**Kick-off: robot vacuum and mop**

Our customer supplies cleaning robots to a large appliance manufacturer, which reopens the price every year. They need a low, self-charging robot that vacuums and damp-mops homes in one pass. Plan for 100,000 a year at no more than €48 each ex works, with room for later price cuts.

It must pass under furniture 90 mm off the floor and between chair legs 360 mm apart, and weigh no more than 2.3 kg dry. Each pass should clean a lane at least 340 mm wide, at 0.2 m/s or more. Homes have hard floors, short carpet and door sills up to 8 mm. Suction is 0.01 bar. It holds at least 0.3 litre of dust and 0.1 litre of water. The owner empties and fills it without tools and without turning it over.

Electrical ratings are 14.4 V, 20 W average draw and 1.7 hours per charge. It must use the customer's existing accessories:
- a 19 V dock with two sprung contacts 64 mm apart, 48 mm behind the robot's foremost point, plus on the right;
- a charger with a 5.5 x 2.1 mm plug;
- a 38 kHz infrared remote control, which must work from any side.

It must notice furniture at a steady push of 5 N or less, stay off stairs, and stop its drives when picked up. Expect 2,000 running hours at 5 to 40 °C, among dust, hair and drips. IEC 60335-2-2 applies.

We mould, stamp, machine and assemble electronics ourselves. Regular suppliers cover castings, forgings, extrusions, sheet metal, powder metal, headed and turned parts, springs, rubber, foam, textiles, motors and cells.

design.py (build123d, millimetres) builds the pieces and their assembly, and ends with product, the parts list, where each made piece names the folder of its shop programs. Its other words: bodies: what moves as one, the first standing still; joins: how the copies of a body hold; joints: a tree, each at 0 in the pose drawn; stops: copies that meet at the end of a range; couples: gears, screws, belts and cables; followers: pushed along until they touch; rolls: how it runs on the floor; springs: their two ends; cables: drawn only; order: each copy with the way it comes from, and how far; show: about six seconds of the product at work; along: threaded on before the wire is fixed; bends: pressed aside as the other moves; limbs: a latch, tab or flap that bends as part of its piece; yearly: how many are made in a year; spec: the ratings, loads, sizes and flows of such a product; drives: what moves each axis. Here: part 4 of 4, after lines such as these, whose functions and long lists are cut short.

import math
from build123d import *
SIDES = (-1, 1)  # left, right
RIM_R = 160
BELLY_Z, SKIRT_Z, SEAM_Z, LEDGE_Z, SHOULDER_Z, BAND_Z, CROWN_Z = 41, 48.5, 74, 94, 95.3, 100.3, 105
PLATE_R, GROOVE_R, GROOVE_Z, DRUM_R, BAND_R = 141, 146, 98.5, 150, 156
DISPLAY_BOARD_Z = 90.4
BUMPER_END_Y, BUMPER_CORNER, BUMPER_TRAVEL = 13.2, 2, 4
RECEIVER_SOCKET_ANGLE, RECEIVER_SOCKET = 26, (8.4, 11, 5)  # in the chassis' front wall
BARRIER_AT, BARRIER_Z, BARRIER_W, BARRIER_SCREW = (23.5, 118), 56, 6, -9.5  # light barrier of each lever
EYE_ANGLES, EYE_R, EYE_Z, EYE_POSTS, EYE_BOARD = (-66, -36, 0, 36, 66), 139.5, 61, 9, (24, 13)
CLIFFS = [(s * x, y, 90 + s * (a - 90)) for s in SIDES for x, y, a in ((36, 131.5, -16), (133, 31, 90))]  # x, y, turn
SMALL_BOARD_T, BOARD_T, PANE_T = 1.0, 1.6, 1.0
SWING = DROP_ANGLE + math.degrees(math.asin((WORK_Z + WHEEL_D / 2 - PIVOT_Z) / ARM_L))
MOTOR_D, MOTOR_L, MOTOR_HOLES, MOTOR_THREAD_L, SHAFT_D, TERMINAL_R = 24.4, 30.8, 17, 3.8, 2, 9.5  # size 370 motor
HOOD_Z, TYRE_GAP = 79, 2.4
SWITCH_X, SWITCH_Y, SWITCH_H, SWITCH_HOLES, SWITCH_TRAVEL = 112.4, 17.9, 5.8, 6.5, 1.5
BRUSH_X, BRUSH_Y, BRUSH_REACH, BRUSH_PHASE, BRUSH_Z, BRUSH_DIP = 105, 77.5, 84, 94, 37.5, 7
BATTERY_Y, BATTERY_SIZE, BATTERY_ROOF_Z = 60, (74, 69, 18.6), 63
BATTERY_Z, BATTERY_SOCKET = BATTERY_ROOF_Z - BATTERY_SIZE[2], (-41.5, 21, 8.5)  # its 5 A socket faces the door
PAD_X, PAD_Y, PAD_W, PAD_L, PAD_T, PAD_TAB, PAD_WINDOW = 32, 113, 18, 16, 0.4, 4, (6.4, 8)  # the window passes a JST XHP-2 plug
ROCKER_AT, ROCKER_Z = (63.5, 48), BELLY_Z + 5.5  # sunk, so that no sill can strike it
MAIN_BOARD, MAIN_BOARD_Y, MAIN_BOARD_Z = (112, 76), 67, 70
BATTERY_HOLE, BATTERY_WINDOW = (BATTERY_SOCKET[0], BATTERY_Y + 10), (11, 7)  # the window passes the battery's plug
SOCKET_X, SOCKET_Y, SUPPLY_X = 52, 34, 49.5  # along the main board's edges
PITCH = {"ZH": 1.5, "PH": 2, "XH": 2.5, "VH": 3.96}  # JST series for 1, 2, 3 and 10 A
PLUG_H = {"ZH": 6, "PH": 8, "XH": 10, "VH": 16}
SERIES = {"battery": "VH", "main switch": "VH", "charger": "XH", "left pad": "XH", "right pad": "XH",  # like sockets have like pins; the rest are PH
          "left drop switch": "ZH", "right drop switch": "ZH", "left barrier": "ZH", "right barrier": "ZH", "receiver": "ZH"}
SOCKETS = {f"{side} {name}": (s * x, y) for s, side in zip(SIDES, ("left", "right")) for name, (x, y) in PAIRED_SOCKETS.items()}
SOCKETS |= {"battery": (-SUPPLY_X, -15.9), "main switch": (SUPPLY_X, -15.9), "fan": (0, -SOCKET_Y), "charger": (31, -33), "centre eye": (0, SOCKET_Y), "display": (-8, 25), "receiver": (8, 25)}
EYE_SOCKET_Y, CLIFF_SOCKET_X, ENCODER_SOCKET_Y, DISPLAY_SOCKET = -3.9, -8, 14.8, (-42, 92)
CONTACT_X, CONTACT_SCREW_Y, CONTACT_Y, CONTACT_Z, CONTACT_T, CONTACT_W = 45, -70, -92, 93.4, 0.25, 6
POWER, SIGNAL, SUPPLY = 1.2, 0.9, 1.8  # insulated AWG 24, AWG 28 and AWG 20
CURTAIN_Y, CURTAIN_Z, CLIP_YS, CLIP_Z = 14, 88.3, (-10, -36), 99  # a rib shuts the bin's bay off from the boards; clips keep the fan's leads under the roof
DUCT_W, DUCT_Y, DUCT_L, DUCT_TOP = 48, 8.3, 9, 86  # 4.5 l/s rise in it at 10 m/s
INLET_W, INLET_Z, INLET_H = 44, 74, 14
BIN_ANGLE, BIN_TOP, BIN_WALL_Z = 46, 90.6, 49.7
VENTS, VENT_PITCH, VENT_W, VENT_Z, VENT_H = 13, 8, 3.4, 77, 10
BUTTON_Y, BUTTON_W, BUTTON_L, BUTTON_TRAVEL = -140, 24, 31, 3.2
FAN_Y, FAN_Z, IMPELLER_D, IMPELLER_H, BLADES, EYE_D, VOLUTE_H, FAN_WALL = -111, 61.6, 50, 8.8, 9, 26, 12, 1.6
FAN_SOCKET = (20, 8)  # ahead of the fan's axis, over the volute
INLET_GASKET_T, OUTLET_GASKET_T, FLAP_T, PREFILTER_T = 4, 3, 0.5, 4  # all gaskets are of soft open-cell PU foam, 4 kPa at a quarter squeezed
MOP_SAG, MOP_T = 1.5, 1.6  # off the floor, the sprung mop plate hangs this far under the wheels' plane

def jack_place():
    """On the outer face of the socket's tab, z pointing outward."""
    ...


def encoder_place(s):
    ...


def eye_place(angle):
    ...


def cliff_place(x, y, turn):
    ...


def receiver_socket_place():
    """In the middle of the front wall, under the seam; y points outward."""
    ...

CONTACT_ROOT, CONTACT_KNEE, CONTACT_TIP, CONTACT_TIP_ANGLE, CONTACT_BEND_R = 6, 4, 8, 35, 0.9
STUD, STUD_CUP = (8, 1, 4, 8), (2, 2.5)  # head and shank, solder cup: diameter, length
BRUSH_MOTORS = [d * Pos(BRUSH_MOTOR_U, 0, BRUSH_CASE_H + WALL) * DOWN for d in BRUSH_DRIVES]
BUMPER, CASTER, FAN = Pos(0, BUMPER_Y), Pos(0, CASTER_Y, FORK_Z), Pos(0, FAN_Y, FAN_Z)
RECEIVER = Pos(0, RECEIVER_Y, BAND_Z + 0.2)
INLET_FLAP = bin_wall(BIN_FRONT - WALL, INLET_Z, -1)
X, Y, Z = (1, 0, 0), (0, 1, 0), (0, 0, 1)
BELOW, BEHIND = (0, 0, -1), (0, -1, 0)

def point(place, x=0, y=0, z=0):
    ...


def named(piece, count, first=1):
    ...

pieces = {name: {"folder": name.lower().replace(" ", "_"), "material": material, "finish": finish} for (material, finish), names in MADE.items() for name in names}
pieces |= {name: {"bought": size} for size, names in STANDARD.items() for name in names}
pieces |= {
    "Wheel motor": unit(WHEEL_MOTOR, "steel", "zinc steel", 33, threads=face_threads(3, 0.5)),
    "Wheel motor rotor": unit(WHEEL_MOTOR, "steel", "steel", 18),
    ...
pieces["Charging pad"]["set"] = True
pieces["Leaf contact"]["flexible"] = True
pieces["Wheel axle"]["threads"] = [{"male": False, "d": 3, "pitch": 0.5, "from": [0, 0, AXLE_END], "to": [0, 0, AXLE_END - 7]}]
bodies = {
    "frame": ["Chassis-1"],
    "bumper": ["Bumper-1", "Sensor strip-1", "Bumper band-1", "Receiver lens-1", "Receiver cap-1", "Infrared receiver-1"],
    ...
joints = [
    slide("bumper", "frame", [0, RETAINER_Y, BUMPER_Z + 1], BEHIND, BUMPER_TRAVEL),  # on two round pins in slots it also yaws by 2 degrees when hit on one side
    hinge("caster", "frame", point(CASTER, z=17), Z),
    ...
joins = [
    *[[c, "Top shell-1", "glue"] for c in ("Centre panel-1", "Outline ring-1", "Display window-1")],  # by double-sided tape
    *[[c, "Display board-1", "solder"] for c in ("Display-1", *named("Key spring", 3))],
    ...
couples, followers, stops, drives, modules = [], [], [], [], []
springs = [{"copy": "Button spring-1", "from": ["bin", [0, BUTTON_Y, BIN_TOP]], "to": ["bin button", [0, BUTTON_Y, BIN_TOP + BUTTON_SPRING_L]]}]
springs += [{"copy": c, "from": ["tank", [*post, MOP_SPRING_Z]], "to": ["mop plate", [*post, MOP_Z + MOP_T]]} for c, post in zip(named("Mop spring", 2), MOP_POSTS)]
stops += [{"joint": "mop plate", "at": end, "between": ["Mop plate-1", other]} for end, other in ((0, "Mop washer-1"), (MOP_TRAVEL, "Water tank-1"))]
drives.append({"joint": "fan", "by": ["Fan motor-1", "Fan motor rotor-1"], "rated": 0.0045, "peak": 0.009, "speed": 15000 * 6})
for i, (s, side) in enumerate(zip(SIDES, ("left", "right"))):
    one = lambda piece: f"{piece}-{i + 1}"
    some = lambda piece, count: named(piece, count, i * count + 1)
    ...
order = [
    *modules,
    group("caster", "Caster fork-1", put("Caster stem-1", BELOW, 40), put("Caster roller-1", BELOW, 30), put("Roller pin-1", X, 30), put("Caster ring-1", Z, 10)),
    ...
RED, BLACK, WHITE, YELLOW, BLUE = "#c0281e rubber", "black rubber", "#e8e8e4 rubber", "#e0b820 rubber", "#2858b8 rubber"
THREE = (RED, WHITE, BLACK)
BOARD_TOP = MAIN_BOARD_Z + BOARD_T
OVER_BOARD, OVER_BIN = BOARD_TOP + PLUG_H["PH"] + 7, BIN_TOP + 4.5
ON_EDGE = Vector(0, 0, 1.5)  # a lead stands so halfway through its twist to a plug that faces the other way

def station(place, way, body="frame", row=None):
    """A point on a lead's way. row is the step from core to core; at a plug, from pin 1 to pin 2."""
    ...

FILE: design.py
def lead(d, finishes, *stations):
    """Cores that run side by side, each to the pin of the same number."""
    steps, step = [], Vector(X)
    for _, _, way, row in stations:
        step = row or (step - way * step.dot(way)).normalized() * (d + 0.05)
        steps.append(step)
    listed = lambda v: [round(c, 3) for c in v]
    return [{"d": d, "finish": finish, "through": [[body, listed(p + step * (k - (len(finishes) - 1) / 2)), listed(way)] for (body, p, way, _), step in zip(stations, steps)]}
            for k, finish in enumerate(finishes)]


def plug(name, pin=0):
    """Straight up out of a socket of the main board; pin counts from its middle."""
    (x, y), series = SOCKETS[name], SERIES.get(name, "PH")
    row = Vector(Y if abs(x) in (SOCKET_X, SUPPLY_X) else X) * PITCH[series]
    return [station(Vector(x, y + MAIN_BOARD_Y, z) + row * pin, Z, row=row) for z in (BOARD_TOP, BOARD_TOP + PLUG_H[series] - 1)]


def display_loop():
    """Slack over the main board, so that the top shell can be laid aside before its leads are unplugged."""
    return [station((-x, y, OVER_BOARD - 1), way) for x, y, way in ((7, 82, BEHIND), (6, 62, BEHIND), (10, 55, (-1, -0.6, 0)), (18, 55, (-1, 0.6, 0)), (22, 62, Y), (20, 80, (0.1, 1, 0)))]


def fan_loop(s):
    """The same for the leads of its two leaf contacts."""
    return [station((s * x, y, OVER_BIN - 2), way) for x, y, way in ((4, 46, (0.2 * s, 1, 0)), (11, 70, (0.3 * s, 1, 0)), (25, 81, (s, 0, 0)), (39, 66, (0.1 * s, -1, 0)))]


def behind_bumper(angle, z, sideways, upward):
    """In the gap between the body and the bumper."""
    place = Rot(Z=-angle) * Pos(0, DRUM_R + 2, z)
    return station(point(place), along(place, x=sideways) + Vector(0, 0, upward))


def along(place, x=0, y=0):
    return Vector(point(place, x, y)) - Vector(point(place))


def eye_plug(angle):
    return [station(point(eye_place(angle), 0, EYE_SOCKET_Y, SMALL_BOARD_T + z), BELOW, row=along(eye_place(angle), x=-PITCH["ZH"])) for z in (6, 0)]


def cliff_plug(cliff):
    return [station(point(cliff_place(*cliff), CLIFF_SOCKET_X, 0, SMALL_BOARD_T + z), BELOW, row=along(cliff_place(*cliff), y=PITCH["ZH"])) for z in (6, 0)]


# Rails: 14.4 V from the battery, 1.4 A running and 3.8 A with all drives at their peak (4 A fuse, 10 A plugs, AWG 20, main switch, 18 V suppressor); 3.3 V 0.4 A from a converter behind the switch.
# Charging: 19 V from the socket or the pads into a CN3704, which holds 0.6 A and 16.8 V by itself and feeds the battery's side of the switch through a 1 A fuse.
# Its three inputs alone are XH, all with plus on pin 1 and ground on pin 2; the right pad's lead sits in way 1 of its plug, the left pad's in way 2.
# Wheel motors: a DRV8870 each, pulsed to 12 V and limited to 0.7 A; their Hall encoders on controller inputs; both by the five-core wheel lead.
# Brush motors (pulsed to 12 V, 0.3 A at stall): an AO3400A each with diode and shunt, by two wires, crossed on the left so that the brushes turn opposite ways.
# Fan (0.85 A, 1.7 A at its peak): a BUK9832 with diode and shunt; through the leaf contacts and the bin's studs, plus on the left, to a keyed plug on its motor.
# Five proximity and four cliff boards: analogue inputs, three-core leads. Light barriers: digital inputs, three-core leads. Drop switches: digital inputs, two wires, on the left and middle terminals (COM and NO).
# Receiver: a digital input; its three-core lead is plugged into the front wall before the bumper goes on.
# Display and keys: I2C, four-core lead. Battery: plus, thermistor, minus, unplugged behind its door. There are no brakes; the main switch cuts all drives.
wall_socket, socket_middle = receiver_socket_place(), RECEIVER_SOCKET[2] / 2
cables = [
    *lead(SIGNAL, THREE, *plug("centre eye"), station((0, 118, OVER_BOARD - 1), Y, row=ON_EDGE), *eye_plug(0)),
    *lead(SIGNAL, (RED, WHITE, YELLOW, BLACK), *plug("display"), *display_loop(), station((-30, DISPLAY_SOCKET[1] - 0.5, OVER_BOARD + 1), (-1, 0.2, 0.2)),
          station((*DISPLAY_SOCKET, DISPLAY_BOARD_Z - SIGNAL / 2), (-1, 0, 0.1), row=Vector(0, -PITCH["PH"], 0))),
    *lead(SIGNAL, THREE, *plug("receiver"), station((10, 103, OVER_BOARD), (0.4, 1, 0)), station((27, 116, 83), (1, 0.2, -0.2)), station((48, 114, 77), (1, 0.1, -0.3)),
          station(point(wall_socket, 0, 1.9 - RECEIVER_SOCKET[1], socket_middle), along(wall_socket, y=1), row=along(wall_socket, x=PITCH["PH"]))),
    *lead(SIGNAL, THREE, station(point(wall_socket, 0, 1.9, socket_middle + 1.5), along(wall_socket, y=0.5) + Vector(Z), row=along(wall_socket, x=PITCH["PH"])),
          *(behind_bumper(*p) for p in ((29, 79, 1, 0.3), (35, 80, 1, 0.1), (37, 85, 0, 1), (35, 90, -1, 0), (24, 88, -1, -0.3), (13, 82, -1, -0.1), (4, 84, -1, 0.5), (0, 93, 0, 1))),
          station(point(RECEIVER, 0, 2, -2.4), Z, "bumper")),
    *lead(SUPPLY, THREE, *plug("battery"), station((-59, 51, OVER_BIN - 1), (-1, 0, 0), row=Vector(0, SUPPLY + 0.05, 0)), station((-68, 52, 80), (0, 0.1, -1)), station((-55, 54, BATTERY_ROOF_Z + 4), (1, 0.1, 0)),
          station((BATTERY_HOLE[0], BATTERY_HOLE[1] - 5.5, BATTERY_ROOF_Z + 4), Y, row=Vector(-SUPPLY - 0.05, 0, 0)), station((*BATTERY_HOLE, BATTERY_ROOF_Z - 1.5), BELOW), station((*BATTERY_HOLE, BATTERY_Z + 6), BELOW),
          station((BATTERY_HOLE[0], BATTERY_HOLE[1] + 5.5, BATTERY_Z + 0.5), Y), station(point(Pos(0, BATTERY_Y, BATTERY_Z), *BATTERY_SOCKET), Z, row=Vector(-3, 0, 0))),
    *lead(POWER, (RED, BLACK), *plug("charger"), station((42, 22, OVER_BIN - 4), (1, -0.4, 0)), station((80, 20, OVER_BIN - 1), X), station((100, 12, OVER_BIN), (1, -0.8, 0)),
          station((109, -12, HOOD_Z + 4), (0, -1, -0.2)), station((109, -50, HOOD_Z + 2), BEHIND), station((114, -75, HOOD_Z - 3), (0.3, -0.7, -0.7)), station(point(jack_place(), -3.1, 0, -11), BELOW)),
]
for k in SIDES:
    x, y, top = ROCKER_AT[0] + 3.5 * k, ROCKER_AT[1], BOARD_TOP + PLUG_H["VH"] - 1
    cables += lead(SUPPLY, [RED], *plug("main switch", k / 2), station(((x + SUPPLY_X) / 2, y + 1.3 + k, top + (x - SUPPLY_X) / 2), X), station((x, y, top), BELOW), station((x, y, ROCKER_Z + 17), BELOW))

for i, (s, side) in enumerate(zip(SIDES, ("left", "right"))):
    out, encoder, arm = (s, 0, 0), encoder_place(s), f"{side} suspension"
    pad_pole, fan_pole = ([RED], [BLACK]) if s > 0 else ([BLACK], [RED])
    wheel_bow = station((56, 26, OVER_BIN - 2.5), (0.8, -1, 0)) if s > 0 else station((-58, 30, OVER_BIN - 2.5), (-1, -0.3, 0), row=ON_EDGE)
    cables += [
        *lead(POWER, (BLUE, *THREE, YELLOW), *plug(f"{side} wheel"), wheel_bow,
              *(station(point(encoder, 0, y, z), along(encoder, y=-1), arm, along(encoder, x=-PITCH["PH"])) for y, z in ((23, 2.4), (ENCODER_SOCKET_Y, SMALL_BOARD_T + POWER / 2)))),
        *lead(SIGNAL, THREE, *plug(f"{side} side cliff"), station((s * 66, 67, OVER_BOARD + 1), (s, -0.1, 0)), station((s * 110, 58, OVER_BOARD - 1), (s, -0.5, -0.1), row=ON_EDGE if s > 0 else None),
              *cliff_plug(CLIFFS[2 * i + 1])),
        *lead(SIGNAL, THREE, *plug(f"{side} side eye"), station((s * 64, 89, OVER_BOARD), out), station((s * 104, 78, OVER_BOARD), (s, -0.8, 0), row=ON_EDGE if s < 0 else None),
              *eye_plug(s * EYE_ANGLES[-1])),
        *lead(SIGNAL, THREE, *plug(f"{side} front eye"), station((s * 57, 97, OVER_BOARD - 1), (s, -0.5, 0)), station((s * 74, 99, 82), (s, 0.6, -0.5)), *eye_plug(s * EYE_ANGLES[-2])),
        *lead(SIGNAL, THREE, *plug(f"{side} front cliff"), station((s * 33.5, 112, OVER_BOARD + 0.5), (-0.2 * s, 1, 0)), station((s * 30.5, 126, 73), (-0.1 * s, 0.4, -1)), *cliff_plug(CLIFFS[2 * i])),
        *lead(SIGNAL, THREE, *plug(f"{side} barrier"), station((s * 13, 107.5, OVER_BOARD - 1), (-0.3 * s, 1, 0)), station((s * 11, 114, 74), BELOW), station((s * (BARRIER_AT[0] - 3), 114, BARRIER_Z + 6), (s, 0, -0.2))),
        *lead(POWER, pad_pole, *plug(f"{side} pad", -s / 2), station((s * 27, 105.5, OVER_BOARD - 1), (0.5 * s, 1, 0)), station((s * 30, 110, 78), BELOW),
              station((s * PAD_X, PAD_Y, BELLY_Z), BELOW)),
        *lead(POWER, fan_pole, *plug("fan", s / 2), *fan_loop(s), *(station((s * CONTACT_X, y, CLIP_Z), BEHIND) for y in (CURTAIN_Y + 4, *CLIP_YS, CLIP_YS[-1] - 4)),
              station((s * CONTACT_X, CONTACT_SCREW_Y + CONTACT_ROOT - 2, CONTACT_Z + POWER / 2), BEHIND)),
        *lead(POWER, fan_pole, station((s * CONTACT_X, CONTACT_Y, BIN_TOP - STUD[3]), BELOW, "bin"),  # long enough to lay the bin's cover aside
              *(station((s * x, y, z), way, "bin") for x, y, z, way in ((50, -104, 74, (0.2 * s, -1, -0.1)), (59, -112, 73, out), (68, -100, 74, Y), (56, -83, 77, (-s, 0.1, 0.1)), (9, -83, 81, (-s, 0, 0)))),
              station(point(FAN, s * PITCH["PH"] / 2, FAN_SOCKET[0], VOLUTE_H + FAN_SOCKET[1]), BEHIND, "bin")),
        *lead(SIGNAL, (WHITE, BLACK), *plug(f"{side} drop switch"), station((s * 62, 60, OVER_BOARD - 2), (s, -0.1, 0)), station((s * 76, 45, OVER_BIN - 4), (0.3 * s, -1, 0.3)), station((s * 97, 19, OVER_BIN + 1), (s, -0.5, 0)),
              station((s * SWITCH_X - 2.5, SWITCH_Y - 4.2, HOOD_Z + 3.1), BELOW, row=Vector(5 * s, 0, 0))),
    ]
    for k, finish in zip(SIDES, (RED, BLACK)):
        terminal = point(BRUSH_MOTORS[i], -k * s * TERMINAL_R, 0, -22.5)
        cables += lead(POWER, [finish], *plug(f"{side} brush", k / 2), station(((terminal[0] + s * SOCKET_X) / 2, BRUSH_Y + k, OVER_BOARD + 2 * k * s), out), station(terminal, BELOW))

product = {
    "name": "Robot vacuum and mop",
    "yearly": 100000,
    "pieces": pieces,
    "bodies": bodies,
    "joins": joins,
    "joints": joints,
    "stops": stops,
    "couples": couples,
    "followers": followers,
    "springs": springs,
    "drives": drives,
    "cables": cables,
    "limbs": [{"name": "inlet flap", "of": "Inlet flap-1", "box": [[-50, -20, -1], [50, INLET_H / 2 + 0.5, 2]], "at": point(INLET_FLAP, 0, INLET_H / 2 + 0.5, FLAP_T), "axis": [-1, 0, 0], "range": [0, 60]}],
    "bends": [[leaf, other] for leaf in named("Leaf contact", 2) for other in ("Bin cover-1", "Bin lid-1")],
    "rolls": {"along": Y, "wheels": [["left wheel", "Tyre-1"], ["right wheel", "Tyre-2"]]},
    "order": order,
    "show": [
        {"move": {"left suspension": round(SWING, 2), "right suspension": round(SWING, 2), "mop plate": MOP_SAG, "inlet flap": 60}, "seconds": 0.8},
        {"move": {"roll": 500, "left brush": 1440, "right brush": 1440, "fan": 7200, "caster roller": -2865}, "seconds": 2.5, "steady": True},
        {"move": {"bumper": BUMPER_TRAVEL}, "seconds": 0.3},
        {"move": {"bumper": 0, "roll": 420, "caster": 180, "left brush": 1800, "right brush": 1800}, "seconds": 0.8},
        {"move": {"bin button": BUTTON_TRAVEL, "inlet flap": 0}, "seconds": 0.3},
        {"move": {"bin": 120, "tank": 50}, "seconds": 1},
        {"move": {"bin": 0, "tank": 0}, "seconds": 0.6},
        {"move": {"bin button": 0}, "seconds": 0.2},
    ],
    "spec": {"size": [322, None, None], "grams": 2000, "volts": 14.4, "watts": 20, "run_hours": 1.7,
             "flows": [{"of": "air", "bar": 0.01, "in": [0, DUCT_Y + DUCT_L / 2, BELLY_Z + 1], "out": [0, 1 - RIM_R, VENT_Z], "open": {"inlet flap": 60}}]},
}
